Subject: Excavator rovers for an indoor soil hall

We fit out test halls for research institutes. One customer needs a small bucket wheel excavator rover that digs lunar soil simulant, carries it across the pit and drops it on the floor, so that nobody has to stand in the dust. We would take two a year.

The simulant is dry, fine and abrasive. It weighs 1.6 kg a litre, stands at 35 degrees and holds gravel up to 6 mm, which must pass through; larger stones must not jam the machine. The customer's soil tests give 73 N at a bucket's lip. We need cuts 50 mm deep, over a width of 250 mm without turning the rover, and 2.5 litres a minute. It carries 12 kg of soil, travels at 3 m a minute and crosses single stones 40 mm high.

It enters through a dust lock 750 mm wide, 800 mm high and 1,200 mm long. Two people lift it out empty, so 35 kg is the limit.

Power is 24 V from on board, for sessions of 25 minutes. Commands come through the hall's light cable, which ends in a six-pin round M16 plug with RS-485 and the hall's stop contact. That contact and a button on the rover must each cut the motors' supply, and a raised boom must not fall when they do. Please use ISO metric screws, which the site stocks.

Our price aim is USD 45,000 a rover. We expect a general prototype works with the usual suppliers: castings, gear cutting, sheet metal, plastics and rubber moulding, turning and milling, extrusions, spark erosion, powder printing, composites, welding, grinding, coating and circuit boards.

The designer's answer:

**A long boom in a short lock**

The load is 12 kg, or 7.5 litres. At the mass limit the full rover weighs 47 kg and puts 461 N on the ground. I aim for 27 kg empty, or 265 N, so the 73 N of cutting force asks for a grip of 0.28.

I put the lift axis 316 mm above the floor, the bucket wheel 375 mm out along the boom, and its lips at a radius of 137. At 40 degrees down they reach 316 - 375 sin 40° - 137 = -62 mm. With the boom level the rover would be about 1,450 mm long; with it upright, 828 high. Neither fits the lock, so the boom folds back over the roof to 136 degrees, where the top lip stands at 714 mm. It slews 25 degrees each way. At full depth that covers 2 × 287 × sin 25° + 50 × cos 25° = 288 mm.

**Lifting soil twice**

Six buckets, 50 mm wide, turn at 20 rpm. A cut 36 deep and 50 wide at a creep of 27 mm/s gives 2.9 litres a minute. Their front side rises. A fixed half ring keeps the soil in until the top, where it falls on a slide that leads sideways into a trough in the boom.

From there the soil climbs at 35 degrees, its own angle of repose. A belt would need cleats, and its return run would drag dust into the rollers. I take a 38 mm auger in a closed tube of 42 bore. It sweeps 27 cm³ a turn, 6.5 litres a minute at 240 rpm, so it need run only 45% full. Lifting the soil takes about 0.2 W; the rest of the motor's 25 W at 1 N m is for friction and gravel. Between core and tube there are 14 mm, and a grille of 8 mm squares over the trough sheds larger stones.

The auger passes the lift axis and spills on a chute that slews with the boom. If the chute simply fed the bin, the heap against the 78 mm front wall would run out after 78 / tan 35° = 111 mm and hold about one litre. So a second auger, 54 mm in diameter, takes the soil from a funnel under the chute and drops it over the rear half of a bin 386 × 226 × 123 mm.

A tipping bin would have to raise 120 N over a tail that holds battery and boards. Two belly doors let the soil fall instead. One crank with two links moves both. Shut, it stands 5 degrees off the vertical, where the soil pulls at a lever of only 6 mm: about 0.4 N m, against the 9 of its worm gear motor.

**Stones under the wheels**

A 150 mm wheel on the edge of a 40 mm stone has a lever of 66 mm. Four wheels would carry 115 N each and need 7.6 N m to climb; my 32 mm gear motor gives 6. Eight wheels carry 58 N each on average and need 3.8 N m. The front pair bears more than its share; 6 N m serve up to 90 N on a wheel. At 7 rpm they run 55 mm/s. They steer by skidding, which saves eight steering joints.

The front pair is fixed to the body. On each side a rocker carries a two-wheel bogie 130 mm ahead of its pivot and the last wheel 247 behind. Two thirds of the pivot's load thus go to two wheels and one third to the last. The three wheels, 173 N, stand about 90 mm outside the outer bush: 16 N m, or 39 MPa in the 16 mm stub shaft of 7075.

Each motor sits in a tubular axle inside its drum. The hub runs round that axle on two sealed 40 × 52 bearings, so the gearbox carries torque only.

**What holds and turns the boom**

Digging at 35 degrees down, the soil pulls at a lever of about 0.5 m: 73 × 0.5 = 37 N m. The boom weighs some 6 kg, with its centre about 0.25 m out by estimate: 12 N m more. A plain worm gear motor of this size gives 9, so the lift gets a 100 to 1 strain wave reducer rated 52 N m. Its motor's brake holds 0.03 × 71 × 100 = 213 N m before friction, without power. The yoke base's left half, under the reducer, stays solid; only the right half is pocketed.

The bucket wheel has a smaller reducer of the same kind at its centre: 10 N m, or 73 N at 137 mm. That serves one lip, before drag. A cut 50 deep spans 51 degrees, so of twelve lips, 30 apart, two would often cut at once, with up to 146 N. Six stand 60 apart, and only one cuts. For the same bite they turn twice as fast as twelve would, but at half the torque, so the power stays the same. The motor gives 0.16 N m at 2000 rpm, or 34 W at its shaft. A worm gear motor slews the boom 4 to 1, through a pinion of 20 teeth and a sector cut from a wheel of 80, and holds by itself. Its 13 N m give only 42 N at the digging radius of 307, so the boom is raised, slewed and lowered between cuts.

**Making two a year**

The price rules out patterns and dies for the structure. Rockers, boom plates, yoke and legs are laser-cut from 6061 plate, then milled or bored where they fit something. Body panels and bin are 5052 sheet. A drum turned from solid would start as a 3.9 kg blank; spun from 1.2 mm sheet it weighs 0.18 kg. Auger flights are printed in PA12: a helix costs no tooling that way, and they slide off a hexagon shaft when worn. Only the rubber treads, 16 a year, get a mould. Both augers share one motor type, and strain wave reducers go only where torque demands them.

**Leads, assembly and service**

Battery and four of the five boards sit on a tray behind a sealed bulkhead; the fifth hangs on the bulkhead. With every motor at its current limit they draw 17.5 A, through a 20 A fuse. The front wheels' leads go straight up through the floor; the others follow the links and hang in slack loops under the belly. Boom leads pass over the lift motor, so that lowering slackens them, and end in plugs that cannot be swapped.

The side frames are joined first, over the slew pedestal, then tray, bulkhead, and the floor with bin and doors. Rockers and wheels follow, then the roof. The finished boom drops into the pedestal last, held by one M6 screw from below. Both auger screws draw out without breaking a bond.

**Against the brief**

- Lock: met; 640 wide over the rear caps, 714 high, about 1,025 long with the boom folded, against 750, 800 and 1,200.
- Mass, 35 kg: not shown. I work with 27 kg, an aim that may prove some kilos low, so the pieces' masses must be added up before release and the first rover must be weighed.
- Depth and width: met for reach, 62 and 288 mm against 50 and 250, though from 59 mm down the boom's tip plate also scrapes the soil. Toward the sides the wheel stands at an angle to the travel; its drag there is to be tested.
- 73 N at the lip: not shown. One lip cuts at a time, and the bucket wheel's rated torque gives it just 73 N, with nothing over for the drag of wiper, skirt and lifted soil. The wheel needs a stronger reducer, or proof that this one lasts above its rating. The lift uses 49 of its 52 N m before the weight of the soil in boom and wheel; about 0.7 kg of it adds 0.7 × 9.81 × 0.25 = 2 N m, which makes 51. That is too close for an estimated boom mass, which must be worked out from the model. Grip is to be tested too, and whether the buckets still empty onto the slide at 20 rpm.
- 2.5 litres a minute: 2.9 by calculation while the wheel cuts, to be tested. Raising, slewing and returning may take 14% of the time at most; their share has to be worked out. The auger must stop above 10 degrees of lift, where it would miss the chute.
- 12 kg: the heap should hold 7.6 litres against 7.5, to be tested; if it falls short, the loader's outlet must rise, as it limits the heap before the bin's sides do.
- Gravel: 6 mm passes the grille and both augers; jamming is to be tested.
- 3 m a minute: 3.3 on a firm floor. In loose soil a slip of more than 9% would miss it, so this is to be tested.
- 40 mm stones: missed. The bogie needs about 11 of its 15 degrees. But two fixed front wheels and two pivots are four supports under a stiff body, so a front wheel can lift. The other then bears the pair's whole load, more than 115 N, and needs more than 7.6 N m, against 6. The front pair must hang on a cross beam that swings about a pin in its middle; what this costs in belly clearance and sideways steadiness has to be worked out. Each front wheel then bears half the pair's load, which must be weighed with the bin full and the boom raised, as 6 N m serve only 90 N; above that, stronger gear motors are needed. The climb is then to be tested.
- 25 minutes: open. 8 Ah / (17.5 + 2) A = 24.6 minutes with a fresh battery, every motor at its limit and the logic at its fuse's 2 A. A session's mean current has to be worked out, then tested; above 19 A the battery must grow.
- Hall cable: open. The six-pin M16 socket has a pitch of 1 mm, many such plugs 0.75; the customer must tell us the plug's thread and pin layout before release.
- 24 V and ISO screws: met; battery and motors are 24 V, the screws metric, M3 to M6.
- Stops: button and hall contact each drop two relays in series; to be tested with the boom raised.
- Two a year: the processes suit it.
- Price: not costed; quotes must be added up against the USD 45,000 before release. Laser-cut plate, spun drums, printed flights and shared motors serve it.

Two things remain for the operator to know. A little soil misses the slide and falls out through a drain, and the rover must back off its heap before the doors close.

Open point, not yet drawn in the model that follows; it holds up its release:
- front wheels on a swinging beam

design.py (build123d, millimetres) builds the pieces and their assembly, and ends with product, the parts list, where each made piece names the folder of its shop programs. Its other words: bodies: what moves as one, the first standing still; joins: how the copies of a body hold; joints: a tree, each at 0 in the pose drawn; stops: copies that meet at the end of a range; loops: pins that close a linkage; couples: gears, screws, belts and cables; rolls: how it runs on the floor; cables: drawn only; order: each copy with the way it comes from, and how far; show: about six seconds of the product at work; along: threaded on before the wire is fixed; digs: goes into the ground; carries: the load of its use; yearly: how many are made in a year; spec: the ratings, loads, sizes and flows of such a product; drives: what moves each axis; tools: tool points with their payload. Part 1 of 5:

FILE: design.py
"""Bucket wheel excavator rover: eight driven drums on rockers and bogies, a slewing boom with bucket wheel and auger, and in the body a bin with a loader and driven doors."""

from collections import defaultdict
from functools import cache
from math import acos, asin, atan2, cos, degrees, dist, radians, sin, tan

from build123d import *


# ---- Stock thicknesses
T09, T12, T15, T19, T23 = 0.91, 1.21, 1.52, 1.9, 2.28
T48, T64, T79, T95, T127, T159, T191 = 4.76, 6.35, 7.94, 9.53, 12.7, 15.88, 19.05
BAR = 12.7  # cross bars
SKIN, FRAME_T, FRAME_RIM = T09, T64, 5  # outer panels; side frames, and half the width of their struts
CLEAR = {3: 3.4, 4: 4.5, 5: 5.5, 6: 6.6}  # clearance holes
LEAD = 0.5  # chamfer at the mouth of a seat
PLATE_EDGE, SHEET_EDGE = 0.3, 0.2  # edges that a hand meets are broken so far
HEAD_SINK = 2.24  # ISO 10642 head, in screw diameters
SLIP, TIGHT = 0.02, 0.03  # what a spigot is under its bore, and a hole under its pin
DOWEL, DOWEL_L, ROCKER_DOWEL = 4, 8, 3
DOWEL_PLAY = 0.03  # a pair of dowels is pressed into one piece and slips into the other, which is reamed so much over
D_SHAFT, D_FLAT = 8, 3  # the worm gear motors' shaft, and its flat from the axis

# ---- Body: x forward from the front axle, y to the left
HALF, BELLY, ROOF = 146, 145, 421
NOSE_X, KINK_X, BROW_X, HIP_X, TAIL_X = 78, -41, -152, -520, -873
KINK_LOW, KINK_HIGH, TAIL_SLOPE = 302, 331, 20
SILL, EAVE = BELLY + T19, ROOF - SKIN  # lower and upper edge of the sides
TAIL_Z = SILL + (HIP_X - TAIL_X) * tan(radians(TAIL_SLOPE))
TAIL_LENGTH = (HIP_X - TAIL_X) / cos(radians(TAIL_SLOPE))
INNER = HALF - SKIN - FRAME_T  # inner face of a side frame
FRAME_Y = INNER + FRAME_T / 2
LOW_Z, HIGH_Z, REAR_X = SILL + BAR / 2, EAVE - BAR / 2, TAIL_X + BAR / 2  # middles of the frame's chords
POST_X, BULKHEAD_X, AFT_X, FRONT_BAR_X, TRAY_BAR_Z = -262, -478, -572, -160, 285
ROOF_BARS = [FRONT_BAR_X, BULKHEAD_X, AFT_X, REAR_X]
CROSS_BARS = [(x, HIGH_Z) for x in ROOF_BARS] + [(BULKHEAD_X, LOW_Z), (AFT_X, TRAY_BAR_Z), (REAR_X, TRAY_BAR_Z)]
BAR_SCREW_Y, BAR_FACE_Y = 48, 90  # screws into a bar's top and into its face
ROOF_SCREWS = [-173 - 97.5 * k for k in range(8)]
FLOOR_SCREWS = [39, -60, -160, -260, -360, -460]
TAIL_SCREWS = [25, 130, 235, 340]  # along the slope
REAR_SCREWS = [315, 385]
EDGE_TAP, END_TAP = 8, 15.5  # depth of the panel screws' holes in a plate's edge, and of the holes in the ends of bars and keel
FLOOR_FRONT = 69


def on_tail(x):
    return x, SILL + (HIP_X - x) * tan(radians(TAIL_SLOPE)) + BAR / 2 / cos(radians(TAIL_SLOPE))


SIDE_OUTLINE = [(NOSE_X, SILL, 1), (KINK_X, KINK_LOW, 5), (KINK_X, KINK_HIGH), (BROW_X, EAVE), (TAIL_X, EAVE), (TAIL_X, TAIL_Z), (HIP_X, SILL)]
SIDE_SCREWS = [*[(x, HIGH_Z) for x in (-187, -283, -380, -674, -774)], (AFT_X, 342), (REAR_X, 342), *[on_tail(x) for x in (-598, -690, -774)],
               *[(x, LOW_Z) for x in (-43, -136, -234, -332, -430)], (20, 212), (-39, 289), (-66, 343), (-138, 400), (POST_X, 326), (POST_X, 232)]

# ---- Bin and its loader. The chute feeds the loader's foot; the heap under its outlet holds the load of 7.6 litres, 12 kg
BIN_FRONT, BIN_REAR, BIN_HALF, BIN_TOP, BIN_FLANGE, BEND_R = -48, -434, 113, 270, 24, 1.6
BIN_LENGTH, BIN_RIVETS, RIVET_HOLE = 414, [-50, 50], 3.1  # the sides run on past the rear wall, round the doors' links
BIN_X = BIN_FRONT - BIN_LENGTH / 2
FRONT_TOP, WING_LOW, WING_HALF, SOCKET_Y, SOCKET_Z = 225, 171, 137, 125.5, (183, 209)  # the front wall's wings take the boom's plugs
LOADER_START, LOADER_SLOPE, LOADER_FLIGHTS = (-70, 0, 174), 38, 5
LOADER_D, LOADER_PITCH, LOADER_TUBE, LOADER_BORE = 54, 40, 60, 58  # it sweeps 19 litres a minute, so that it takes the auger's 2.9 from a nearly empty funnel
TUBE_START, FOOT_END, TUBE_END, COLLAR_L, BRIDGE_Z = 70, 90, 292, 14, 210  # along the loader
FUNNEL_HALF, FUNNEL_FLARE, FUNNEL_T, CRADLE_EDGE, FUNNEL_TOP = 92, 45, 2, -20, FRONT_TOP - 4  # the soil slides on its flanks; its rim is lower than the front wall
FOOT_PAD, FOOT_PAD_Z, FOOT_SCREW, FOOT_RIB = (38, 24, 4), 160, (31, 168), (10, 13)

# ---- Belly doors. A crank holds them shut at its dead centre; the rover backs off the dumped heap before they close
HATCH_LENGTH, HINGE_Y, DOOR_GAP, DOOR_TOP = 422, 119, 0.4, BELLY + T12
CHANNEL_Y, CHANNEL_W, CHANNEL_H, CHANNEL_L = 3, 92, 14, 393  # closed by door and ribs, it carries the link's pull to the front corner in torsion
SEAL_H, SEAL_REACH, SEAL_WALL, SEAL_BITE, LAP_W, LAP_T = 13, 4.5, 1.2, 0.4, 12, 1  # lip seal round the bin's foot; rubber strip over the doors' seam
HINGE_X, HINGE_L, HINGE_W, HINGE_T, HINGE_KNUCKLE, HINGE_HOLE = 160, 40, 40, 1, 4, (13.5, 13)
CRANK_Y, CRANK_Z, CRANK_R, CRANK_OUT, CRANK_HUB, CRANK_W, CRANK_TURN = -6, 310, 66, 8, 10, 10, 165
DOOR_PIN, LUG_W, LINK_L, LINK_W, LINK_EYE, LINK_BUSH, SHOULDER_L = (11, 157), 16, 219, 10, 6.5, (5, 6, 4.6), 10
LINK_X = BIN_REAR - CRANK_OUT - T79  # rear faces of crank and lugs
CRANK_ANGLE, DOOR_SENSOR_R = 90 + degrees(asin(-CRANK_Y / CRANK_R)), 32  # shut, its pin stands on the middle plane

# ---- Electrics in the tail
TRAY_Z, TRAY_HALF = TRAY_BAR_Z + BAR / 2, 125
BOARD_L, BOARD_W, BOARD_T, BOARD_HOLE, STANDOFF = 90, 110, 1.6, (40, 50), 8
MOTOR_PLUGS, POWER_PLUG, BUS_PLUG = [(37, y) for y in (-33, -11, 11, 33)], (-37, -25), (-37, 25)  # on a drive board
BATTERY_PLUG, STOP_PLUG, TETHER_PLUG, HOME_PLUG, DOOR_PLUG, ANGLE_PLUG = (-37, -32), (-38, -8), (-38, 22), (-38, 4), (-38, 38.5), (38, 37.5)  # on the control board
OUTLETS, BUS_OUTLETS = [(37, y) for y in (-14, -38, -26, -2)], [(x, 48) for x in (6, -10, -26, 22)]
BOARDS = [(-625, 60), (-625, -60), (-722, 60), (-722, -60)]  # on the tray: two drive boards, a tool board and the control board
WALL_BOARD_Z = 350  # the second tool board, behind the bulkhead
BATTERY_X, BATTERY, BATTERY_HOLE, BATTERY_FOOT, BATTERY_WASHER = -812, (70, 150, 65), (22, 83), 3, 0.8
PANEL_Z, STOP_Y, SWITCH_Y, TETHER_Y, CHARGE_Y = 385, 0, -50, -105, 50
FLOOR_GROMMETS = [(22, 100), (-503, 30)]  # front wheel's cable; bogie's cables
TAIL_GROMMET, BULKHEAD_GROMMET, UPPER_GROMMET = (200, 30), (122, 180), (105, 350)
GROMMET_HOLE, GROMMET_BORE, SOCKET_HOLE = 20, 15, 10.2  # a board's plug passes the grommet's hole; M8 panel socket
SOCKET_TAIL, PLUG_NOSE, PLUG_L, ELBOW = 12, 3.4, 35, (24, 11.5)  # from the panel: a socket's end, a plug's contacts, a straight plug's end, an angled plug's outlet
GX12 = dict(d=12, flange=15, flange_t=2, front=9.5, back=10, bore=9.6, body=13, plug=34, nut=14)  # GX12 and GX16 connectors, from the panel's back
GX16 = dict(d=16, flange=19, flange_t=2.5, front=11.5, back=12, bore=13.2, body=17, plug=39, nut=18)
# Side and height of each boom lead's socket. No plug fits another's: the motors have GX with 7, 4 and 2 pins, the tether has 6, the encoder M8.
MOTOR_SOCKETS, ENCODER_SOCKET = {(1, 0): ("Dig", GX16), (1, 1): ("Lift", GX12), (-1, 1): ("Auger", GX12)}, (-SOCKET_Y, SOCKET_Z[0])
PAIR_PITCH, BUNDLE_PCD = 6, 8  # two cables side by side; four round a grommet's middle

# ---- Road wheel: z runs outward from the leg's outer face
AXLE_Z, TREAD_D, RIBS, RIB_H = 75, 150, 64, 1.2
DRUM_D, DRUM_IN, DRUM_FACE, DRUM_CORNER = 142, 8.5, 100.5, 2
TREAD_W = 89
CAP_BASE, CAP_TOP, CAP_H, CAP_PCD, CAP_SINK, CAP_SKIN = 73, 60, 23, 48, 6.5, 2
RACE_D, RACE_OD, RACE_W, RACE_SHOULDER, RACE_LIP = 40, 52, 7, 43, 48  # bearing 6808
HUB_IN, HUB_OD, HUB_FLANGE, HUB_PCD, HUB_BOSS, HUB_END, HUB_SCREW_Z = 10.5, 55, 66, 59, 20, 108, 103.5
HUB_WINDOW, HUB_WINDOW_PCD = 11.5, 35
OUTER_RACE_Z, AXLE_END, AXLE_BORE, MOTOR_Z = 78, 90, 37, 86.5
COVER_T, COVER_RIM, COVER_GAP, FELT_T, FELT_D, FELT_SQUEEZE = T09, 9, 0.15, 6, 51, 0.9
WHEEL_MOTOR = dict(d=32, gear=39, can_d=28, can=38, tail=9, boss=16, pcd=26, shaft=9, out=20)
KEY_W, KEY_L, KEY_Z, KEY_SEAT, KEYWAY, PLUG_HEAD = 3, 14, 12, 1.8, 1.4, 5  # DIN 6885 key: its middle from the motor's face, depth in shaft and hub
LEG_W, LEG_RING, LEG_LUG, LEG_SLIT, LEG_SCREW_X, LEG_CLAMP_Y = 64, 26, (13.5, 35), 7, 24, -27.5
SHORT_LEG, LONG_LEG, SHORT_LAP, LONG_LAP = BELLY - AXLE_Z, 88, 10, 6  # height over the axle; screws under the top
BRACKET_TOP, BRACKET_LOW, BRACKET_SCREW = 208, 126, (-23, 198)

# ---- Rocker, from its pivot, and bogie, from its pin
PIVOT_X, PIVOT_Z, ROCKER_Y, SWING = -518, 268, 177, 15
BOGIE_X, BOGIE_Z, BOGIE_Y, BOGIE_ARM, BOGIE_H, BOGIE_PAD = -388, 173, 170, 138, 20, 22
REAR_AXLE_X = -765
DROP_X, DROP_W, DROP_T, DROP_SCREW_X = BOGIE_X - PIVOT_X, 35, 18.1, 10
DROP_TOP, DROP_SCREW_Z, CHEEK_TOP, CHEEK_SCREW_Z = 77, 67, 43, 35  # over the bogie pin
DROP_LOW = round((BOGIE_H / 2 + DROP_W / 2 * sin(radians(SWING))) / cos(radians(SWING)), 1)  # the bogie stops on it
LAP_IN, TAIL_LAP = 10, 7  # lap faces, from the rocker's inner face
ROCKER_FRONT = [(DROP_X - DROP_W / 2, -40), (DROP_X - DROP_W / 2, -9), (23, 21), (23, -22)]
ROCKER_REAR = [(-23, 21), (-206, -16), (-206, -46), (-64, -22), (-23, -22)]
ROCKER_TAIL = [(-206, -16), (-299, -35), (-299, -55), (-206, -46)]
BLOCK_SCREWS, BLOCK_BOSSES, BLOCK_BOSS_R = [(-216, -33), (-288, -44)], [(-215, -113), (-290, -113)], 8
WEB_RIM, POCKET_DEPTH, POCKET_R = 3.5, 10, 3.5
STUB_D, STUB_NECK, STUB_FLANGE, STUB_FLANGE_T, STUB_SCREW, STUB_DOWEL = 16, 22, 38, 8, 14, 15
PIVOT_PLATE, PIVOT_PLATE_SCREW = (76, 62), (29, -10)
PIVOT_NODE = [(-475, 266), (PIVOT_X, 305), (-560, 264)]
HOUSING_D, HOUSING_L, COLLAR_D, COLLAR_T, STOP_PIN, STOP_PIN_Z = 25, 66, 46, 2.5, 5, -33
COLLAR_DOWELS, COLLAR_HOLE = [(0, -17.5), (0, 17.5)], 4.2  # they take the stop's torque into the side frame; the spigot alone centres the housing
STOP_PIN_L = 24
STOP_HOLE = round((STOP_PIN_L - 1) * sin(radians(SWING)) + STOP_PIN * cos(radians(SWING)), 1)  # lets the pin swing
BOGIE_PIN, PIN_SEAT = 10, 4

# ---- Pedestal and yoke
SLEW_X, SLEW, SLEW_RANGE = 40, -19, 28  # the controller turns back 3 degrees short of the stops
KEEL_REAR, KEEL_SCREWS, KEEL_TOP = -30, [-22, 22, 55], SILL + T95
DECK_Z, RIB_Y, RIB_REAR, RIB_SCREWS = 194, 25, 22, [30, 61]
YOKE_Z, YOKE_HALF, CHEEK_R, YOKE_SCREWS, LIFT_Z = 213, 97, 39, [-26, 0, 26], 316
SLEW_RACE = (20, 32, 7)  # bearing 6804
SLEW_PCD, SLEW_FLANGE, SLEW_FLANGE_T, SLEW_SHOULDER = 30, 40, 4, 23.5
SLEW_DRAW = 1  # the shaft ends this far inside the lower bearing, so that its screw clamps the whole stack
SLEW_PILOT, PILOT_L, SLEW_STOP_R, SLEW_STOP_L, DECK_HALF, YOKE_DOWELS = 28, 2.2, 40, 16, 43, [-13, 13]
MODULE, PINION_TEETH, SECTOR_TEETH, SECTOR_CUT, BACKLASH = 1.25, 20, 80, 15, 0.1
PINION_X = SLEW_X - MODULE * (PINION_TEETH + SECTOR_TEETH) / 2
PINION_Z, PINION_HUB, PINION_HUB_D, PINION_FACE = DECK_Z + 3, 7.5, 20, 8
HOME_SENSOR = (5, -23)  # under the sector's edge when the boom points ahead
WORM_BOX, WORM_END, WORM_HOLES = (58, 40), 18, [(x, y) for x in (-35, 13) for y in (-15, 15)]
SLOW_WORM, FAST_WORM = dict(h=33, can_d=31.5, can=52, out=15), dict(h=36, can_d=35.5, can=57, out=20)
CHUTE_START, CHUTE_SKEW, CHUTE_SLOPE = (-53, -38, 272.5), 20, 35  # under the auger's outlet up to 10 degrees of lift; above that the controller stops the auger
CHUTE_L, CHUTE_W, CHUTE_H, CHUTE_TAPER, CHUTE_SCREWS = 79, 64, 16, 11.5, [(12, 9), (32, 9)]  # it narrows, and ends over the loader's funnel at every slew
HOOD_R, HOOD_T, HOOD_WALL, HOOD_LAP, HOOD_GAP, HOOD_CHEEK, HOOD_SCREWS = 80.5, 2.5, 4, 12, 0.8, (40, 27), [(-33, y) for y in (-55, 0, 55)]
YOKE_TIE = (-12, 45)  # behind the lift axis, so that the leads turn clear of the root wall when the boom is down

# ---- Boom: x along it from the lift axis, z up when it is level
LIFT, LIFT_LOW = 136, -40
BOOM_L, BOOM_IN, BOOM_R = 375, 70, 42
BOOM_OUT, MID = BOOM_IN + T64, T64 / 2
ROOT_X, STAY_X, HOPPER_X, END_X, BOOM_END = 45, 222, 290, 400, 412  # rear faces of the cross walls
HALVING_GAP = 0.5  # each side, where stay and middle plate are halved into each other: it takes up the plates' thickness
WALL_SCREWS, HOPPER_SCREWS, END_SCREWS, TROUGH_SCREWS = [-27, 0, 27], [-19, 19], [-28, 14], [(320, 21), (378, 21)]
END_TOP = 43  # the end wall, and the middle plate beside it, stand over the trough's rim and stop the sliding soil
TAPER = [(240, BOOM_R), (325, 28)]  # where the right and middle plates step down to the trough
LID_L, LID_SCREWS = 84, [7, 70]
GRILLE_X, GRILLE_MESH, GRILLE_PITCH, GRILLE_ROWS, GRILLE_SCREWS = 327, 8, 9.5, 7, [335, 368]  # what passes it also passes the auger's channel of 14 and outlet of 12
AUGER_Y, BAY = -(BOOM_IN + MID) / 2, BOOM_IN - MID
TUBE_D, TUBE_BORE, TUBE_REAR = 45, 42, -54
# The auger sweeps 6.5 litres a minute and carries 2.9 uphill, 45% full: a cut 36 deep and 50 wide at a creep of 27 mm/s, to which the controller holds the wheels while it digs
AUGER_D, AUGER_PITCH, AUGER_CORE, AUGER_HEX, FLIGHT_T, FLIGHT_L, FLIGHTS = 38, 30, 14, 8, 2.5, 60, 7
FLIGHT_GAP = 0.3  # each flight is so much shorter than its place on the shaft: it takes up the print's error and the nylon's growth in the heat
FLIGHT_LEAD = 1.5  # the socket's mouth is countersunk, to start it on the hexagon
INTAKE_CORE, INTAKE_L, COUPLING_D, SLINGER_D, SLINGER_T = 20, 21, 16, 32, 1.5
SEAL_T, SEAL_LAND, SEAL_D, JOURNAL_LAND, JOURNAL_SEAL_D = 3, 14.5, 26, 7.8, 15  # felt in front of the augers' bearings
JOURNAL_RACE, JOURNAL_GAP, SPIGOT_D, SPIGOT_L, FLIGHT_PIN_Z = (6, 13, 5), 0.5, 8, 11, 15  # bearing 686
CUP_D, CUP_L, CUP_STUD, CUP_STUD_L, CUP_FLOOR, CUP_WASHER, FELT_TIGHT = 18, 11.5, 6, 9.5, 4, (6.4, 18, 1.6), 0.2  # its seat, and the printed floor that this is screwed to
CLAMP_LUG, CLAMP_SLIT, CLAMP_SCREW, SPOKE_ANGLE = 9, 1.5, (5.8, 5.5), 55  # a collar's screw: off the tube, and along it
COUPLING_X, AUGER_RACE, AUGER_PIN_X, AUGER_SET_X = 378, (12, 21, 5), 384, 395.5  # bearing 6801
GUARD_R, GUARD_X, GUARD_FLAT, GUARD_ANGLE, GUARD_SCREW_Y = 44, 410, 25, 105, 12
TIP_OUTLINE = [(352, -36, 5), (415, -68, 30), (464, -28, 45), (464, 35, 60), (430, 84, 4), (418, 78, 4), (398, 86, 5), (384, 52, 5), (394, 27, 8), (376, 4, 6), (352, 10, 4)]
TIP_SCREW = (362, -10)
TIE_MOUNTS = [195, 320]
BOOM_CABLE_HOLE, ROOT_CABLE_HOLES, CABLE_BUSH = (85, 12), [(52, 12), (-57, -34)], 11  # an M8 plug passes them

WAVE_20 = dict(od=70, w=7.5, pcd=62, n=12, length=33.5, pd=50.8, boss=32, bore=16, boss_pcd=24, boss_n=8, screw=5, proud=4.7, hub=20.9, shaft=9)
LIFT_MOTOR = dict(d=32, gear=33, can_d=30, can=38, tail=12, boss=16, pcd=26, shaft=6, out=16)
LIFT_RACE_Y, LIFT_CUP_Y, DISC_D, DISC_WAIST, DISC_PCD, LIFT_COVER_T = 79, 88, 88, 76, 80, 8
LIFT_SPIGOT, LIFT_SPIGOT_PCD, TRUNNION_FLANGE, TRUNNION_FLANGE_T, TRUNNION_PCD, TRUNNION_SCREWS = 58, 68, 62, 3, 53, 8
LIFT_SEAT_Y = LIFT_CUP_Y + WAVE_20["length"] - WAVE_20["w"] - WAVE_20["proud"]
LIFT_MOTOR_Y, LIFT_SHAFT_Y, LIFT_SET_Y, MOUNT_T, MOUNT_PILOT = 71, 74.5, 78, 3, 37
SHAFT_RACE, SHAFT_RACE_Y = (10, 15, 4), 82  # bearing 6700
IDLER_RACE, IDLER_DISC, IDLER_DISC_T, IDLER_PCD, IDLER_PILOT, IDLER_LAND = (15, 28, 7), 70, 6, 54, 20, 18  # bearing 6902
IDLER_GAP = YOKE_HALF - T95 - BOOM_OUT
READER_SCREWS = [(-8, -27), (8, -27)]

# ---- Bucket wheel and its drive; y as on the boom
WAVE_14 = dict(od=50, w=6, pcd=44, n=6, length=28.5, pd=35.56, boss=23, bore=11, boss_pcd=17, boss_n=6, screw=4, proud=4, hub=14.6, shaft=6)
DIG_MOTOR = dict(d=36, gear=20, can_d=35.8, can=57, tail=10, boss=18, pcd=28, shaft=6, out=15)
DIG_CAP_Y, DIG_RACE_Y, DIG_CUP_Y, DIG_FLANGE_Y, DIG_BODY_Y, DIG_MOTOR_Y, DIG_TAIL_Y, DIG_SET_Y = 14, 22, 29, 33, 39, 62, 104, 65
DIG_SEAT_Y = DIG_CUP_Y + WAVE_14["length"] - WAVE_14["w"] - WAVE_14["proud"]
DIG_BODY, DIG_BODY_PCD, DIG_TAIL, DIG_HUB, DIG_CAP_PCD, DIG_FLANGE, DIG_FLANGE_PCD = 66, 59.5, 52, 64, 58, 78, 71
GREASE_Y, TAIL_PLUG_Y = 43.5, 88  # small screws on top of housing, plate and tube: plugs, which bear on nothing; the first shuts the grease port
DIG_SPIGOT_L, DIG_BOSS, DIG_RECESS = 2, 26, 4  # on the hub's cap
BUCKETS, LIP_R, BUCKET_IN, BUCKET_RIGHT, BUCKET_LEFT, BUCKET_PHASE = 6, 137, 78.5, 9, 59, 21  # a cut 50 deep spans 51 degrees: with lips 60 apart only one cuts
LIP_HEADING, LIP_FLAT, BACK_R, BACK_ANGLE, MOUTH_ANGLE, LIP_BEVEL = 250, 8, 42, 102, 6, 30
RIVET_R, RIVET_ANGLES = 87, [-1.5, -15.5]
CARRIER_FLAT, CARRIER_KNEE, CARRIER_R, CARRIER_CORNER = 41, 76, 95, 3
RING_GAP = 3  # from the buckets' inner edge: it takes up the welded ring's error and the wheel's bending
RING_R, RING_W, RING_FROM, RING_TO = BUCKET_IN - RING_GAP, 50, -80, 100
RUBBER_T, SKIRT_Y, SKIRT_W, SKIRT_FROM, SKIRT_TO = 1.5, 56.8, 14, -55, 93  # only rubber touches the carrier
SLIDE_Z, SLIDE_TURN, SLIDE_BEND, SLIDE_REAR, SLIDE_FRONT, SLIDE_L = 28.5, 16, 51, -32, 27.5, 52  # it is turned to face the place where the buckets empty
SLIDE_SCREWS, DRAIN_R, DRAIN_ANGLES = [(-50, -20), (-15, -30), (12, -12)], (56, 72), (-70, -40)  # the drain lies lowest in digging
WIPER_FROM, WIPER_EDGE = 38, [(12, 65), (7, 69), (-16, 69), (SLIDE_REAR, 60)]  # across and up the slide; its corner falls away from the buckets
FENCE_X, FENCE_SKEW, FENCE_H, FENCE_L = 26, 9, 20, 58  # on the slide's downhill side

UP, DOWN, AHEAD, ASTERN, LEFT, RIGHT = (0, 0, 1), (0, 0, -1), (1, 0, 0), (-1, 0, 0), (0, 1, 0), (0, -1, 0)
BASE, TOP = (Align.CENTER, Align.CENTER, Align.MIN), (Align.CENTER, Align.CENTER, Align.MAX)


# ======== Sketches and features

def polar(r, angle):
    return r * cos(radians(angle)), r * sin(radians(angle))


def ring(pcd, count, first=0):
    return [polar(pcd / 2, first + 360 * k / count) for k in range(count)]


def grid(x, y):
    return [(a, b) for a in (-x, x) for b in (-y, y)]


def at(point, way, x_dir=None):
    """A place with its z along way."""
    return Plane(origin=point, z_dir=way, x_dir=x_dir).location


def numbers(vector):
    return [round(v, 4) + 0.0 for v in vector]


def pointing(place, way=UP):
    return (place * Pos(way)).position - place.position


def heading(place, way=UP):
    return numbers(pointing(place, way))


def outline(*corners, edge=fillet):
    """A face through corners (x, y); a third number rounds that corner."""
    points = [c[:2] for c in corners]
    if sum(a[0] * b[1] - a[1] * b[0] for a, b in zip(points, points[1:] + points[:1])) < 0:
        points.reverse()
    with BuildSketch() as face:
        Polygon(*points, align=None)
        for x, y, size in [c for c in corners if len(c) > 2 and c[2]]:
            edge(face.vertices().sort_by_distance((x, y, 0))[0], size)
    return face.sketch


def section(*corners):
    """The half section of a round piece through corners (diameter, z); a third number chamfers that corner."""
    return Plane.XZ * outline(*[(c[0] / 2, *c[1:]) for c in corners], edge=chamfer)


def window(corners, rim, radius):
    """A polygon drawn in by rim, with round corners."""
    with BuildSketch() as face:
        add(outline(*corners))
        offset(amount=-rim, kind=Kind.INTERSECTION)
        fillet(face.vertices(), radius)
    return face.sketch


def strip(thickness, *run):
    """The section of bent sheet. Its outer face starts at the origin along x; run: lengths of flats, and bends (angle, inside radius), to the left if positive."""
    point, heading = Vector(0, 0), Vector(1, 0)
    with BuildSketch() as face:
        for step in run:
            left = heading.rotate(Axis.Z, 90)
            with BuildLine():
                if isinstance(step, tuple):
                    angle, radius = step
                    centre = point + left * (radius + thickness if angle > 0 else -radius)
                    arcs = [[centre + (p - centre).rotate(Axis.Z, angle * f) for f in (0, 0.5, 1)] for p in (point, point + left * thickness)]
                    ThreePointArc(*arcs[0])
                    Line(arcs[0][2], arcs[1][2])
                    ThreePointArc(*arcs[1][::-1])
                    Line(arcs[1][0], arcs[0][0])
                    point, heading = arcs[0][2], heading.rotate(Axis.Z, angle)
                else:
                    end = point + heading * step
                    Polyline(point, end, end + left * thickness, point + left * thickness, close=True)
                    point = end
            make_face()
    return face.sketch


def drill(points, d, z=0, depth=60, way=DOWN, sink=0, bore=None, lead=0):
    """Holes from points (x, y) at height z, or (x, y, z). sink: for countersunk screws of that size; bore: (diameter, depth) of a counterbore; lead: the mouth's chamfer."""
    with Locations(*[at((*p, z)[:3], -Vector(way)) for p in points]):
        Cylinder(d / 2, depth, align=TOP, mode=Mode.SUBTRACT)
        if sink:
            Cone(d / 2, HEAD_SINK * sink / 2, (HEAD_SINK * sink - d) / 2, align=TOP, mode=Mode.SUBTRACT)
        if bore:
            Cylinder(bore[0] / 2, bore[1], align=TOP, mode=Mode.SUBTRACT)
        if lead:
            mouth = (bore[0] if bore else d) / 2
            Cone(mouth, mouth + lead, lead, align=TOP, mode=Mode.SUBTRACT)


def d_hole():
    """Fits a worm gear motor's shaft, with the flat toward x."""
    with BuildSketch() as hole:
        Circle(D_SHAFT / 2)
        with Locations((D_FLAT + SLIP, 0)):
            Rectangle(D_SHAFT, D_SHAFT, align=(Align.MIN, Align.CENTER), mode=Mode.SUBTRACT)
    return hole.sketch


def gear_outline(teeth, first, count):
    """Involute teeth first to first + count - 1, from gap to gap; tooth 0 points along x."""
    pitch, points = MODULE * teeth / 2, []
    base, root, tip = pitch * cos(radians(20)), pitch - 1.25 * MODULE, pitch + MODULE
    roll = lambda r: degrees(tan(acos(min(base / r, 1))) - acos(min(base / r, 1)))
    low = max(base, root)
    radii = [root] * (low > root) + [low + (tip - low) * k / 4 for k in range(5)]
    flank = [(r, 90 / teeth - degrees(BACKLASH / 2 / pitch) + roll(pitch) - roll(r)) for r in radii]
    for k in range(first, first + count):
        middle = 360 * k / teeth
        points += [polar(r, middle - half) for r, half in flank] + [polar(r, middle + half) for r, half in flank[::-1]]
    return points


# ======== Body

def tail_point(along):
    return HIP_X - along * cos(radians(TAIL_SLOPE)), SILL + along * sin(radians(TAIL_SLOPE))


PLATE_SCREWS = [(PIVOT_X + s * PIVOT_PLATE_SCREW[0], PIVOT_Z + PIVOT_PLATE_SCREW[1]) for s in (-1, 1)]
KEEL_ENDS = [(x, SILL + T95 / 2) for x in KEEL_SCREWS]
PIVOT_DOWELS = [(PIVOT_X + x, PIVOT_Z + z) for x, z in COLLAR_DOWELS]


def make_side_frame():
    knee, brow, hip = (KINK_X, KINK_HIGH - 8), (BROW_X - 2, HIGH_Z), (HIP_X + 1, LOW_Z)
    over, under, node = PIVOT_Z + 39, PIVOT_Z - 29, PIVOT_NODE[0][0]
    bays = [[(KINK_X, LOW_Z), knee, (POST_X, LOW_Z)], [knee, brow, (POST_X, HIGH_Z), (POST_X, LOW_Z)],
            [(POST_X, LOW_Z), (POST_X, HIGH_Z), (node, HIGH_Z), (node, LOW_Z)],
            [(BULKHEAD_X, over), (BULKHEAD_X, HIGH_Z), (AFT_X, HIGH_Z), (AFT_X, over)],
            [(BULKHEAD_X, LOW_Z), (BULKHEAD_X, under), (AFT_X, under), on_tail(AFT_X), hip],
            [on_tail(AFT_X), (AFT_X, HIGH_Z), (REAR_X, HIGH_Z), on_tail(REAR_X)], [(-19, LOW_Z), (64, LOW_Z), (-19, 262)]]
    with BuildPart() as frame:
        extrude(outline(*SIDE_OUTLINE), FRAME_T)
        for bay in bays:
            extrude(window(bay, FRAME_RIM, 5), FRAME_T, mode=Mode.SUBTRACT)
        drill(SIDE_SCREWS, 3, FRAME_T)
        drill(PIVOT_NODE + PLATE_SCREWS, 4, FRAME_T)
        drill([BRACKET_SCREW], 5, FRAME_T)
        drill(CROSS_BARS + KEEL_ENDS, CLEAR[4], FRAME_T)
        drill([(PIVOT_X, PIVOT_Z)], HOUSING_D, FRAME_T)
        drill(PIVOT_DOWELS, DOWEL - TIGHT, FRAME_T)
        drill([(x, EAVE) for x in ROOF_SCREWS], 3, FRAME_T / 2, EDGE_TAP, RIGHT)
        drill([(x, SILL) for x in FLOOR_SCREWS], 3, FRAME_T / 2, EDGE_TAP, LEFT)
        drill([(TAIL_X, z) for z in REAR_SCREWS], 3, FRAME_T / 2, EDGE_TAP, AHEAD)
        drill([tail_point(s) for s in TAIL_SCREWS], 3, FRAME_T / 2, EDGE_TAP, (*polar(1, 90 - TAIL_SLOPE), 0))
    return frame.part


def make_side_panel():
    with BuildPart() as panel:
        extrude(outline(*SIDE_OUTLINE), SKIN)
        drill(SIDE_SCREWS, CLEAR[3], SKIN)
        drill(PIVOT_NODE + PLATE_SCREWS + CROSS_BARS + KEEL_ENDS + PIVOT_DOWELS, CLEAR[4], SKIN)
        drill([BRACKET_SCREW], CLEAR[5], SKIN)
        drill([(PIVOT_X, PIVOT_Z)], HOUSING_D + 1, SKIN)
    return panel.part


def make_cross_bar():
    with BuildPart() as bar:
        Box(BAR, 2 * INNER, BAR)
        drill([(0, -BAR_SCREW_Y), (0, BAR_SCREW_Y)], 3, BAR / 2)
        drill([(BAR / 2, -BAR_FACE_Y), (BAR / 2, BAR_FACE_Y)], 3, way=ASTERN)
        drill([(0, INNER)], 4, depth=END_TAP, way=RIGHT)
        drill([(0, -INNER)], 4, depth=END_TAP, way=LEFT)
    return bar.part


ROOF_HOLES = [(x, s * FRAME_Y) for x in ROOF_SCREWS for s in (-1, 1)] + [(x, s * BAR_SCREW_Y) for x in ROOF_BARS for s in (-1, 1)]
FLOOR_HOLES = [(x, s * FRAME_Y) for x in FLOOR_SCREWS for s in (-1, 1)] + [(BULKHEAD_X, s * BAR_SCREW_Y) for s in (-1, 1)]
TAIL_HOLES = [(x, s * FRAME_Y) for x in TAIL_SCREWS for s in (-1, 1)]
REAR_HOLES = [(s * FRAME_Y, z) for z in REAR_SCREWS for s in (-1, 1)] + [(s * BAR_FACE_Y, z) for z in (TRAY_BAR_Z, HIGH_Z) for s in (-1, 1)]
BULKHEAD_HOLES = [(s * BAR_FACE_Y, z) for z in (LOW_Z, HIGH_Z) for s in (-1, 1)]
TRAY_HOLES = [(x, s * BAR_SCREW_Y) for x in (AFT_X, REAR_X) for s in (-1, 1)]
STANDOFFS = [(x + a, y + b) for x, y in BOARDS for a, b in grid(*BOARD_HOLE)]
BATTERY_HOLES = [(BATTERY_X + x, y) for x, y in grid(*BATTERY_HOLE)]
HINGE_RIVETS = [a * HINGE_X + b * HINGE_HOLE[1] for a in (-1, 1) for b in (-1, 1)]
SIDE_RIVETS, MIDDLE_RIVETS = ([(BIN_X + x, s * (HINGE_Y + HINGE_HOLE[0])) for x in row for s in (-1, 1)] for row in (HINGE_RIVETS, BIN_RIVETS))
WALL_STANDOFFS = [(y, WALL_BOARD_Z + x) for x, y in grid(*BOARD_HOLE)]


def both_sides(points):
    return [(x, s * y) for x, y in points for s in (-1, 1)]


def oblong(x0, x1, y0, y1, radius=1):
    return outline((x0, y0, radius), (x1, y0, radius), (x1, y1, radius), (x0, y1, radius))


def make_roof():
    with BuildPart() as roof:
        extrude(oblong(TAIL_X, BROW_X, -HALF, HALF), SKIN)
        drill(ROOF_HOLES, CLEAR[3], SKIN)
    return roof.part


def make_floor():
    with BuildPart() as floor:
        extrude(oblong(HIP_X, FLOOR_FRONT, -HALF, HALF), T19)
        extrude(oblong(BIN_X - HATCH_LENGTH / 2, BIN_X + HATCH_LENGTH / 2, -HINGE_Y, HINGE_Y), T19, mode=Mode.SUBTRACT)
        drill(FLOOR_HOLES, CLEAR[3], T19)
        drill(SIDE_RIVETS + MIDDLE_RIVETS, RIVET_HOLE, T19)
        drill(both_sides(FLOOR_GROMMETS), GROMMET_HOLE, T19)
        drill([(SLEW_X, 0)], SLEW_RACE[1] + 2, T19)
    return floor.part


def make_tail_panel():
    with BuildPart() as panel:
        extrude(oblong(0, TAIL_LENGTH, -HALF, HALF), SKIN)
        drill(TAIL_HOLES, CLEAR[3], SKIN)
        drill(both_sides([TAIL_GROMMET]), GROMMET_HOLE, SKIN)
    return panel.part


def make_rear_panel():
    with BuildPart() as panel:
        extrude(oblong(-HALF, HALF, TAIL_Z, ROOF), SKIN)
        drill(REAR_HOLES, CLEAR[3], SKIN)
        drill([(-STOP_Y, PANEL_Z), (-TETHER_Y, PANEL_Z)], 16.2, SKIN)  # 16 mm stop button; GX16 socket
        drill([(-SWITCH_Y, PANEL_Z)], 12.2, SKIN)
        drill([(-CHARGE_Y, PANEL_Z)], 8.2, SKIN)  # 5.5 x 2.1 socket
    return panel.part


def make_bulkhead():
    # A bead of silicone round its edge keeps dust from the boards; the bead is left out
    with BuildPart() as wall:
        extrude(oblong(0.5 - INNER, INNER - 0.5, SILL + 0.5, EAVE - 0.5), T12)
        drill(BULKHEAD_HOLES, CLEAR[3], T12)
        drill([(s * BULKHEAD_GROMMET[0], BULKHEAD_GROMMET[1]) for s in (-1, 1)] + [UPPER_GROMMET], GROMMET_HOLE, T12)
        drill(WALL_STANDOFFS, 4.2, T12)
    return wall.part


def make_tray():
    with BuildPart() as tray:
        extrude(oblong(TAIL_X + 0.5, AFT_X + BAR / 2, -TRAY_HALF, TRAY_HALF, 3), T15)
        for place in BOARDS:
            extrude(Pos(place) * oblong(8 - BOARD_HOLE[0], BOARD_HOLE[0] - 8, 8 - BOARD_HOLE[1], BOARD_HOLE[1] - 8, 8), T15, mode=Mode.SUBTRACT)
        extrude(Pos(BATTERY_X, 0) * oblong(-BATTERY_HOLE[0], BATTERY_HOLE[0], 18 - BATTERY_HOLE[1], BATTERY_HOLE[1] - 18, 8), T15, mode=Mode.SUBTRACT)
        drill(TRAY_HOLES, CLEAR[3], T15)
        drill(STANDOFFS, 4.2, T15)
        drill(BATTERY_HOLES, CLEAR[4], T15)
    return tray.part


BIN_RUN = BIN_TOP - SILL - BEND_R - T12, (90, BEND_R), BIN_FLANGE - BEND_R - T12


def make_bin_side():
    """Stands on z = 0 with its inner face on x = 0; the flange points along x."""
    with BuildPart() as side:
        extrude(Plane.XZ * (Pos(0, BIN_TOP - SILL) * Rot(0, 0, -90) * strip(T12, *BIN_RUN)), BIN_LENGTH / 2, both=True)
        drill([(HINGE_Y + HINGE_HOLE[0] - BIN_HALF, y) for y in HINGE_RIVETS + BIN_RIVETS], RIVET_HOLE, T12)
    return side.part


FOOT_HOLES = [(s * FOOT_SCREW[0], FOOT_SCREW[1]) for s in (-1, 1)]


def make_bin_front():
    """As seen from the nose; the cables of the gutters pass under its wings."""
    half = [(BIN_HALF + T12, SILL), (BIN_HALF + T12, WING_LOW, 2), (WING_HALF, WING_LOW, 3), (WING_HALF, FRONT_TOP, 3)]
    with BuildPart() as wall:
        extrude(outline(*half, *[(-c[0], *c[1:]) for c in half[::-1]]), T19)
        drill(FOOT_HOLES, CLEAR[3], T19)
        drill([ENCODER_SOCKET], SOCKET_HOLE, T19)
        for (s, k), (_, gx) in MOTOR_SOCKETS.items():
            drill([(s * SOCKET_Y, SOCKET_Z[k])], gx["d"] + 0.2, T19)
    return wall.part


DOOR_SENSOR = polar(DOOR_SENSOR_R, CRANK_ANGLE)


def make_bin_rear():
    """As seen from the tail, about the crank's shaft."""
    left, right, low, side, top = CRANK_Y - BIN_HALF, CRANK_Y + BIN_HALF, SILL - CRANK_Z, BIN_TOP - CRANK_Z, DOOR_SENSOR_R + 12
    with BuildPart() as wall:
        extrude(outline((left, low), (right, low), (right, side), (20, top, 6), (-35, top, 6), (left, side)), T19)
        drill([(0, 0)], 13.2, T19)
        drill(WORM_HOLES, CLEAR[4], T19)
        drill([DOOR_SENSOR], 8.2, T19)
    return wall.part


def make_loader_bridge():
    """Stands square to the loader's tube and spans the bin; the soil passes under its arch."""
    eye = LOADER_TUBE / 2 + 8
    with BuildPart() as bridge:
        extrude(outline((-BIN_HALF, -66), (0, -eye, 20), (BIN_HALF, -66), (BIN_HALF, -46), (22, eye, 15), (-22, eye, 15), (-BIN_HALF, -46)), T19)
        drill([(0, 0)], LOADER_TUBE + 0.3, T19)
    return bridge.part


def make_door():
    """The lug passes through its slot behind the bin; turned over, it is the other door."""
    lug, low, high = LINK_X - BIN_X, DOOR_PIN[0] - LUG_W / 2, DOOR_PIN[0] + LUG_W / 2
    with BuildPart() as door:
        extrude(oblong(DOOR_GAP - HATCH_LENGTH / 2, HATCH_LENGTH / 2 - DOOR_GAP, DOOR_GAP / 2, HINGE_Y - DOOR_GAP), T12)
        extrude(oblong(lug - 0.3, lug + T64 + 0.3, low - 0.3, high + 0.3, 0.3), T12, mode=Mode.SUBTRACT)
        drill([(x, HINGE_Y - HINGE_HOLE[0]) for x in HINGE_RIVETS], RIVET_HOLE, T12)
    return door.part


CHANNEL_RUN = CHANNEL_H - BEND_R - T09, (90, BEND_R), CHANNEL_W - 2 * (BEND_R + T09), (90, BEND_R), CHANNEL_H - BEND_R - T09


def make_door_channel():
    """Its edges lie on z = 0, and are stitch welded under the door."""
    with BuildPart() as channel:
        extrude(Plane.YZ * (Pos(-CHANNEL_W / 2, 0) * Rot(0, 0, -90) * strip(T09, *CHANNEL_RUN)), CHANNEL_L, dir=AHEAD)
    return channel.part


def make_door_rib():
    """Shuts one end of the channel."""
    half, corner = CHANNEL_W / 2, BEND_R + T09
    with BuildPart() as rib:
        extrude(outline((-half, 0), (-half, -CHANNEL_H, corner), (half, -CHANNEL_H, corner), (half, 0)), T23)
        drill([(0, -CHANNEL_H / 2)], 2.5, T23)  # vent for welding
    return rib.part


def make_lap_strip():
    """Bonded to the right door, which shuts first; the soil presses it on the left one."""
    with BuildPart() as lap:
        extrude(oblong(BIN_REAR + SEAL_REACH - 0.3, BIN_FRONT - SEAL_REACH + 0.3, -LAP_W / 2, LAP_W / 2, 0.5), LAP_T)
    return lap.part


def make_door_lug():
    """Its foot is welded to the rear rib."""
    half, foot = LUG_W / 2, BELLY - CHANNEL_H + 3 - DOOR_PIN[1]
    with BuildPart() as lug:
        extrude(outline((-half, foot), (half, foot), (half, half, 5), (-half, half, 5)), T64)
        drill([(0, 0)], 4, T64)
    return lug.part


def make_door_crank():
    """Steel; its hub, below z = 0, takes all of the shaft's flat, and its arm passes over the sensor."""
    low = T79 - T127
    with BuildPart() as crank:
        with BuildSketch(Plane.XY.offset(low)):
            Circle(CRANK_HUB)
            with Locations((-CRANK_R / 2, 0)):
                SlotCenterToCenter(CRANK_R, CRANK_W)
            add(d_hole(), mode=Mode.SUBTRACT)
        extrude(amount=T127)
        extrude(oblong(-CRANK_R - CRANK_W, -CRANK_HUB - 1, -CRANK_W, CRANK_W, 0), low, mode=Mode.SUBTRACT)
        drill([(-CRANK_R, 0)], 4, T79)
        drill([(CRANK_HUB, 0)], 4, low + T127 / 2, CRANK_HUB - 2, ASTERN)
    return crank.part


def make_door_link():
    with BuildPart() as link:
        with BuildSketch():
            Rectangle(LINK_L, LINK_W, align=(Align.MIN, Align.CENTER))
            with Locations((0, 0), (LINK_L, 0)):
                Circle(LINK_EYE)
        extrude(amount=T48)
        drill([(0, 0), (LINK_L, 0)], LINK_BUSH[1], T48)
    return link.part


def make_link_spacer():
    return washer(LINK_BUSH[0] + 0.3, 2 * LINK_EYE, T48)


def make_board():
    with BuildPart() as board:
        with BuildSketch():
            Rectangle(BOARD_L, BOARD_W)
        extrude(amount=BOARD_T)
        drill(grid(*BOARD_HOLE), 3.2, BOARD_T)
    return board.part


make_drive_board = make_tool_board = make_control_board = make_board


# ======== Road wheel

DRUM_RUN = DRUM_D / 2 - DRUM_CORNER - T12, (90, DRUM_CORNER), DRUM_FACE - DRUM_IN - DRUM_CORNER - T12


def make_drum():
    with BuildPart() as drum:
        revolve(Plane.XZ * strip(T12, *DRUM_RUN), Axis.Z)
        drill([(0, 0)], HUB_BOSS + 0.2, T12)
        drill(ring(CAP_PCD, 4, 45), CLEAR[4], T12)
    return drum.part


def make_tread():
    with BuildPart() as tread:
        with BuildSketch():
            Circle(TREAD_D / 2)
            with PolarLocations(TREAD_D / 2, RIBS, 180 / RIBS):
                Rectangle(2 * RIB_H, 2.5, mode=Mode.SUBTRACT)
            Circle(DRUM_D / 2, mode=Mode.SUBTRACT)
        extrude(amount=TREAD_W)
    return tread.part


def make_hub_cap():
    with BuildPart() as cap:
        revolve(section((0, 0), (CAP_BASE, 0), (CAP_BASE, 1), (CAP_TOP, CAP_H), (0, CAP_H)), Axis.Z)
        with BuildSketch() as hollow:
            Circle(CAP_TOP / 2 - 1.5)
            with PolarLocations(CAP_PCD / 2, 4, 45):
                Circle(5.5, mode=Mode.SUBTRACT)
            fillet(hollow.vertices(), 4.5)
        extrude(amount=CAP_H - CAP_SKIN, mode=Mode.SUBTRACT)
        drill(ring(CAP_PCD, 4, 45), CLEAR[4], CAP_H, bore=(7.5, CAP_SINK))
    return cap.part


def make_wheel_hub():
    end, seat, bore = DRUM_FACE - T12, OUTER_RACE_Z + RACE_W, WHEEL_MOTOR["shaft"]
    with BuildPart() as hub:
        revolve(section((RACE_OD, HUB_IN, 0.5), (HUB_FLANGE, HUB_IN, 0.5), (HUB_FLANGE, HUB_IN + 6), (HUB_OD, HUB_IN + 6), (HUB_OD, end, 0.5), (HUB_BOSS, end),
                        (HUB_BOSS, HUB_END, 0.5), (bore, HUB_END), (bore, AXLE_END + 1), (RACE_LIP, AXLE_END + 1), (RACE_LIP, seat), (RACE_OD, seat)), Axis.Z)
        drill(ring(CAP_PCD, 4, 45), 4, end, end - seat)
        drill(ring(HUB_WINDOW_PCD, 4), HUB_WINDOW, end, end - seat)
        drill(ring(HUB_PCD, 3), 3, HUB_IN, 6, UP)
        extrude(Pos(0, 0, AXLE_END) * oblong(0, bore / 2 + KEYWAY, -KEY_W / 2, KEY_W / 2, 0), HUB_END, mode=Mode.SUBTRACT)
        drill([(HUB_BOSS / 2, 0)], 4, HUB_SCREW_Z, HUB_BOSS / 2 - 2, ASTERN)
    return hub.part


def make_axle():
    seat, boss = OUTER_RACE_Z + RACE_W, WHEEL_MOTOR["boss"] + 0.1
    with BuildPart() as axle:
        revolve(section((AXLE_BORE, -T95, 0.5), (RACE_D, -T95, 0.5), (RACE_D, seat), (RACE_SHOULDER, seat), (RACE_SHOULDER, AXLE_END, 0.5),
                        (boss, AXLE_END), (boss, MOTOR_Z), (AXLE_BORE, MOTOR_Z)), Axis.Z)
        drill(ring(WHEEL_MOTOR["pcd"], 4, 45), CLEAR[3], AXLE_END, AXLE_END - MOTOR_Z, sink=3)
    return axle.part


def tube(bore, outside, length, edge=0.3):
    with BuildPart() as piece:
        revolve(section((bore, 0), (outside, 0, edge), (outside, length, edge), (bore, length)), Axis.Z)
    return piece.part


def make_bearing_spacer():
    return tube(RACE_D + 0.2, RACE_SHOULDER, OUTER_RACE_Z - HUB_IN - RACE_W)


def make_seal_sleeve():
    collar = HUB_IN - COVER_T - FELT_T + FELT_SQUEEZE
    with BuildPart() as sleeve:
        revolve(section((RACE_D + 0.2, 0), (FELT_D, 0, 0.3), (FELT_D, collar), (RACE_SHOULDER, collar), (RACE_SHOULDER, HUB_IN, 0.3), (RACE_D + 0.2, HUB_IN)), Axis.Z)
    return sleeve.part


def washer(bore, outside, thickness, holes=(), d=CLEAR[3]):
    with BuildPart() as piece:
        Cylinder(outside / 2, thickness, align=BASE)
        drill([(0, 0)], bore, thickness, thickness)
        if holes:
            drill(holes, d, thickness)
    return piece.part


def make_felt_ring():
    return washer(RACE_SHOULDER - 1, FELT_D, FELT_T)


COVER_RUN = DRUM_D / 2 - T12 - COVER_GAP - DRUM_CORNER - COVER_T, (90, DRUM_CORNER), COVER_RIM - DRUM_CORNER - COVER_T


def make_drum_cover():
    """Its rim carries the drum's open end, and is sealed in with silicone adhesive."""
    with BuildPart() as cover:
        revolve(Plane.XZ * strip(COVER_T, *COVER_RUN), Axis.Z)
        drill([(0, 0)], RACE_SHOULDER + 2, COVER_T, COVER_T)
        drill(ring(HUB_PCD, 3), CLEAR[3], COVER_T, COVER_T)
    return cover.part

def leg(top, lap, screw):
    half, (lug, toe) = LEG_W / 2, LEG_LUG
    with BuildPart() as piece:
        with BuildSketch() as blank:
            add(outline((-half, top, 1), (-half, top - 20, 10), (-LEG_RING, 0), (LEG_RING, 0), (half, top - 20, 10), (half, top, 1)))
            Circle(LEG_RING)
            add(outline((-lug, 0), (-lug, -toe, 2), (lug, -toe, 2), (lug, 0)))
            add(oblong(-17, 17, LEG_RING + 3, top - 20, 5), mode=Mode.SUBTRACT)
            Circle(RACE_D / 2, mode=Mode.SUBTRACT)
            Rectangle(LEG_SLIT, toe, align=(Align.CENTER, Align.MAX), mode=Mode.SUBTRACT)
        extrude(blank.sketch, T95, dir=UP)
        drill([(-LEG_SCREW_X, top - lap), (LEG_SCREW_X, top - lap)], screw, T95)
        drill([(lug, LEG_CLAMP_Y)], CLEAR[4], T95 / 2, lug, ASTERN)
        drill([(0, LEG_CLAMP_Y)], 4, T95 / 2, lug, ASTERN)
    return piece.part


def make_short_leg():
    return leg(SHORT_LEG, SHORT_LAP, CLEAR[4])


def make_long_leg():
    return leg(LONG_LEG, LONG_LAP, 4)


# ======== Suspension; handed pieces are drawn for the right side, with z outward

def left_hand(right):
    with BuildPart() as piece:
        add(right)
        mirror(about=Plane.XY, mode=Mode.REPLACE)
    return piece.part


def make_right_bracket():
    with BuildPart() as bracket:
        extrude(oblong(-LEG_W / 2, LEG_W / 2, BRACKET_LOW, BRACKET_TOP), T64)
        drill([BRACKET_SCREW], CLEAR[5], T64, sink=5)
        drill(KEEL_ENDS[:2], CLEAR[4], T64, sink=4)
        drill([(s * LEG_SCREW_X, BELLY - SHORT_LAP) for s in (-1, 1)], 4, T64)
    return bracket.part


def make_left_bracket():
    return left_hand(make_right_bracket())


STUB_SCREWS = [(0, k * STUB_SCREW) for k in (-1, 0, 1)]
STUB_DOWELS = [(-STUB_DOWEL, 0), (STUB_DOWEL, 0)]
DROP_SCREWS = [(DROP_X + s * DROP_SCREW_X, BOGIE_Z + DROP_SCREW_Z - PIVOT_Z) for s in (-1, 1)]
REAR_LEG_SCREWS = [(REAR_AXLE_X - PIVOT_X + s * LEG_SCREW_X, BELLY - SHORT_LAP - PIVOT_Z) for s in (-1, 1)]


def make_right_rocker():
    front, lap = DROP_X + DROP_W / 2, ROCKER_FRONT[0][0]
    tail = ROCKER_TAIL[0], (*ROCKER_TAIL[1], 1), (*ROCKER_TAIL[2], 1), ROCKER_TAIL[3]
    with BuildPart() as rocker:
        extrude(outline((front, -40, 1), (front, -18, 1), *ROCKER_FRONT[1:3], ROCKER_REAR[0], *tail, (*ROCKER_REAR[3], 30), (*ROCKER_FRONT[3], 30), ROCKER_FRONT[0]), T159)
        for arm in (ROCKER_FRONT, ROCKER_REAR):
            extrude(Pos(0, 0, T159 - POCKET_DEPTH) * window(arm, WEB_RIM, POCKET_R), POCKET_DEPTH, mode=Mode.SUBTRACT)
        extrude(oblong(lap, front + 5, -60, 10), LAP_IN, mode=Mode.SUBTRACT)
        extrude(Pos(0, 0, TAIL_LAP) * oblong(-310, ROCKER_TAIL[0][0], -70, 10), T159, mode=Mode.SUBTRACT)
        drill([(0, 0)], STUB_FLANGE, 0, STUB_FLANGE_T, UP, lead=LEAD)
        drill(STUB_SCREWS, CLEAR[4], T159, bore=(7.5, 4))
        drill(STUB_DOWELS, ROCKER_DOWEL - TIGHT, T159)
        drill(DROP_SCREWS, CLEAR[4], T159, sink=4)
        drill(BLOCK_SCREWS, 4, T159)
    return rocker.part


def make_left_rocker():
    return left_hand(make_right_rocker())


def make_right_end_block():
    (front, _), (rear, _) = ROCKER_TAIL[:2]
    shoulder, toe, axle = BELLY - PIVOT_Z, BRACKET_LOW - PIVOT_Z, REAR_AXLE_X - PIVOT_X
    with BuildPart() as block:
        extrude(outline(*ROCKER_TAIL[:2], (rear, shoulder), (axle - LEG_W / 2, shoulder), (axle - LEG_W / 2, toe, 3), (axle + LEG_W / 2, toe, 3), (axle + LEG_W / 2, shoulder), (front, shoulder)), T159)
        extrude(outline(*ROCKER_TAIL), TAIL_LAP, mode=Mode.SUBTRACT)
        extrude(Pos(0, 0, LAP_IN) * oblong(rear, front, toe - 5, shoulder), T159, mode=Mode.SUBTRACT)
        with BuildSketch(Plane.XY.offset(T159)) as pocket:
            add(window([*ROCKER_TAIL[2:], (front, shoulder + 4), (rear, shoulder + 4)], 5, 6))
            with Locations(*BLOCK_BOSSES):
                Circle(BLOCK_BOSS_R, mode=Mode.SUBTRACT)
            fillet(pocket.vertices().group_by(lambda corner: corner.Y > shoulder + 25)[0], 4.5)
        extrude(amount=-POCKET_DEPTH, mode=Mode.SUBTRACT)
        drill(BLOCK_SCREWS, CLEAR[4], T159, sink=4)
        drill(BLOCK_BOSSES, 4, T159, sink=4)
        drill(REAR_LEG_SCREWS, 4, T159)
    return block.part


def make_left_end_block():
    return left_hand(make_right_end_block())


def make_drop_block():
    with BuildPart() as block:
        extrude(oblong(-DROP_W / 2, DROP_W / 2, DROP_LOW, DROP_TOP, 0.3), DROP_T)
        drill([(s * DROP_SCREW_X, z) for s in (-1, 1) for z in (CHEEK_SCREW_Z, DROP_SCREW_Z)], 4, DROP_T)
    return block.part


def make_bogie_cheek():
    with BuildPart() as cheek:
        extrude(oblong(-DROP_W / 2, DROP_W / 2, -BOGIE_H / 2, CHEEK_TOP), T95)
        drill([(0, 0), (-DROP_SCREW_X, CHEEK_SCREW_Z), (DROP_SCREW_X, CHEEK_SCREW_Z)], CLEAR[4], T95, sink=4)
        drill([(0, 0)], BOGIE_PIN, 0, PIN_SEAT, UP, lead=LEAD)
    return cheek.part


def make_bogie_pin():
    length = DROP_T + 2 * PIN_SEAT
    with BuildPart() as pin:
        revolve(section((0, 0), (BOGIE_PIN - 0.04, 0, 0.5), (BOGIE_PIN - 0.04, length, 0.5), (0, length)), Axis.Z)
        drill([(0, 0)], 4, length, 10)
    return pin.part


BOGIE_LEG_SCREWS = [(a * BOGIE_ARM + b * LEG_SCREW_X, AXLE_Z + LONG_LEG - LONG_LAP - BOGIE_Z) for a in (-1, 1) for b in (-1, 1)]


def make_bogie():
    """Both sides are faced, so that it has 0.2 of play between its bushes' flanges and the fork."""
    end, pad, half = BOGIE_ARM + LEG_W / 2, BOGIE_ARM - LEG_W / 2, BOGIE_H / 2
    right = [(pad, -half), (pad, -BOGIE_PAD, 1), (end, -BOGIE_PAD, 1), (end, half, 1)]
    with BuildPart() as beam:
        extrude(outline(*right, *[(-c[0], *c[1:]) for c in right[::-1]]), T159)
        extrude(oblong(-end - 5, end + 5, -BOGIE_PAD - 5, -half), T95, mode=Mode.SUBTRACT)
        for s in (-1, 1):
            extrude(Pos(0, 0, T159 - POCKET_DEPTH / 2) * oblong(s * 22, s * (end - 5), WEB_RIM - half, half - WEB_RIM, POCKET_R), T159, mode=Mode.SUBTRACT)
        drill([(0, 0)], BOGIE_PIN + 2, T159, lead=LEAD)
        drill(BOGIE_LEG_SCREWS, CLEAR[4], T159)
    return beam.part


def make_pivot_plate():
    (w, h), (x, y) = PIVOT_PLATE, PIVOT_PLATE_SCREW
    with BuildPart() as plate:
        extrude(oblong(-w / 2, w / 2, -h / 2, h / 2), T48)
        drill([(0, 0)], STUB_D + 9, 0, way=UP, bore=(COLLAR_D + 0.4, COLLAR_T))
        drill([(-x, y), (x, y)], CLEAR[4], T48, sink=4)
    return plate.part


def make_pivot_housing():
    d, bore = HOUSING_D - 2 * SLIP, STUB_D + 2
    with BuildPart() as housing:
        revolve(section((bore, COLLAR_T, 0.3), (COLLAR_D, COLLAR_T, 0.3), (COLLAR_D, 0), (d, 0), (d, -HOUSING_L, 0.8), (bore, -HOUSING_L, 0.3)), Axis.Z)
        drill([(HOUSING_D, 0)], STOP_HOLE, STOP_PIN_Z, way=ASTERN)
        drill(COLLAR_DOWELS, COLLAR_HOLE, COLLAR_T, COLLAR_T)
    return housing.part


def make_stub_shaft():
    """z = 0 lies on the side panel."""
    d, neck, flange, groove = STUB_D - 0.04, COLLAR_T + 1.1, ROCKER_Y - HALF, -HOUSING_L - 1
    face = flange + STUB_FLANGE_T
    with BuildPart() as stub:
        revolve(section((0, face), (STUB_FLANGE - 2 * SLIP, face, 0.5), (STUB_FLANGE - 2 * SLIP, flange), (STUB_NECK, flange), (STUB_NECK, neck), (d, neck),
                        (d, groove), (15.2, groove), (15.2, groove - 1.1), (d, groove - 1.1), (d, groove - 4, 0.5), (0, groove - 4)), Axis.Z)  # groove for DIN 471 16 x 1
        drill(STUB_SCREWS[::2], 4, face, STUB_FLANGE_T)
        drill(STUB_SCREWS[1:2], 4, face, 10)
        drill(STUB_DOWELS, ROCKER_DOWEL + DOWEL_PLAY, face, STUB_FLANGE_T)
        drill([(STUB_D, 0)], STOP_PIN - TIGHT, STOP_PIN_Z, way=ASTERN)
    return stub.part


CROSS_TUBE = (28, 1.2)  # diameter and wall


def make_cross_tube():
    return washer(CROSS_TUBE[0] - 2 * CROSS_TUBE[1], CROSS_TUBE[0], 2 * INNER)


# ======== Pedestal and yoke

RIB_HOLES = both_sides([(x, RIB_Y) for x in RIB_SCREWS])
SLEW_MOTOR_HOLES = [(PINION_X + y, -x) for x, y in WORM_HOLES]
SECTOR_HALF, SECTOR_HUB = 180 * SECTOR_CUT / SECTOR_TEETH, 21
STOP_ANGLE = SECTOR_HALF + SLEW_RANGE + degrees(asin(STOP_PIN / 2 / SLEW_STOP_R))  # the sector's flanks meet the pins
SLEW_STOPS = [(SLEW_X - x, y) for x, y in (polar(SLEW_STOP_R, s * STOP_ANGLE) for s in (1, -1))]
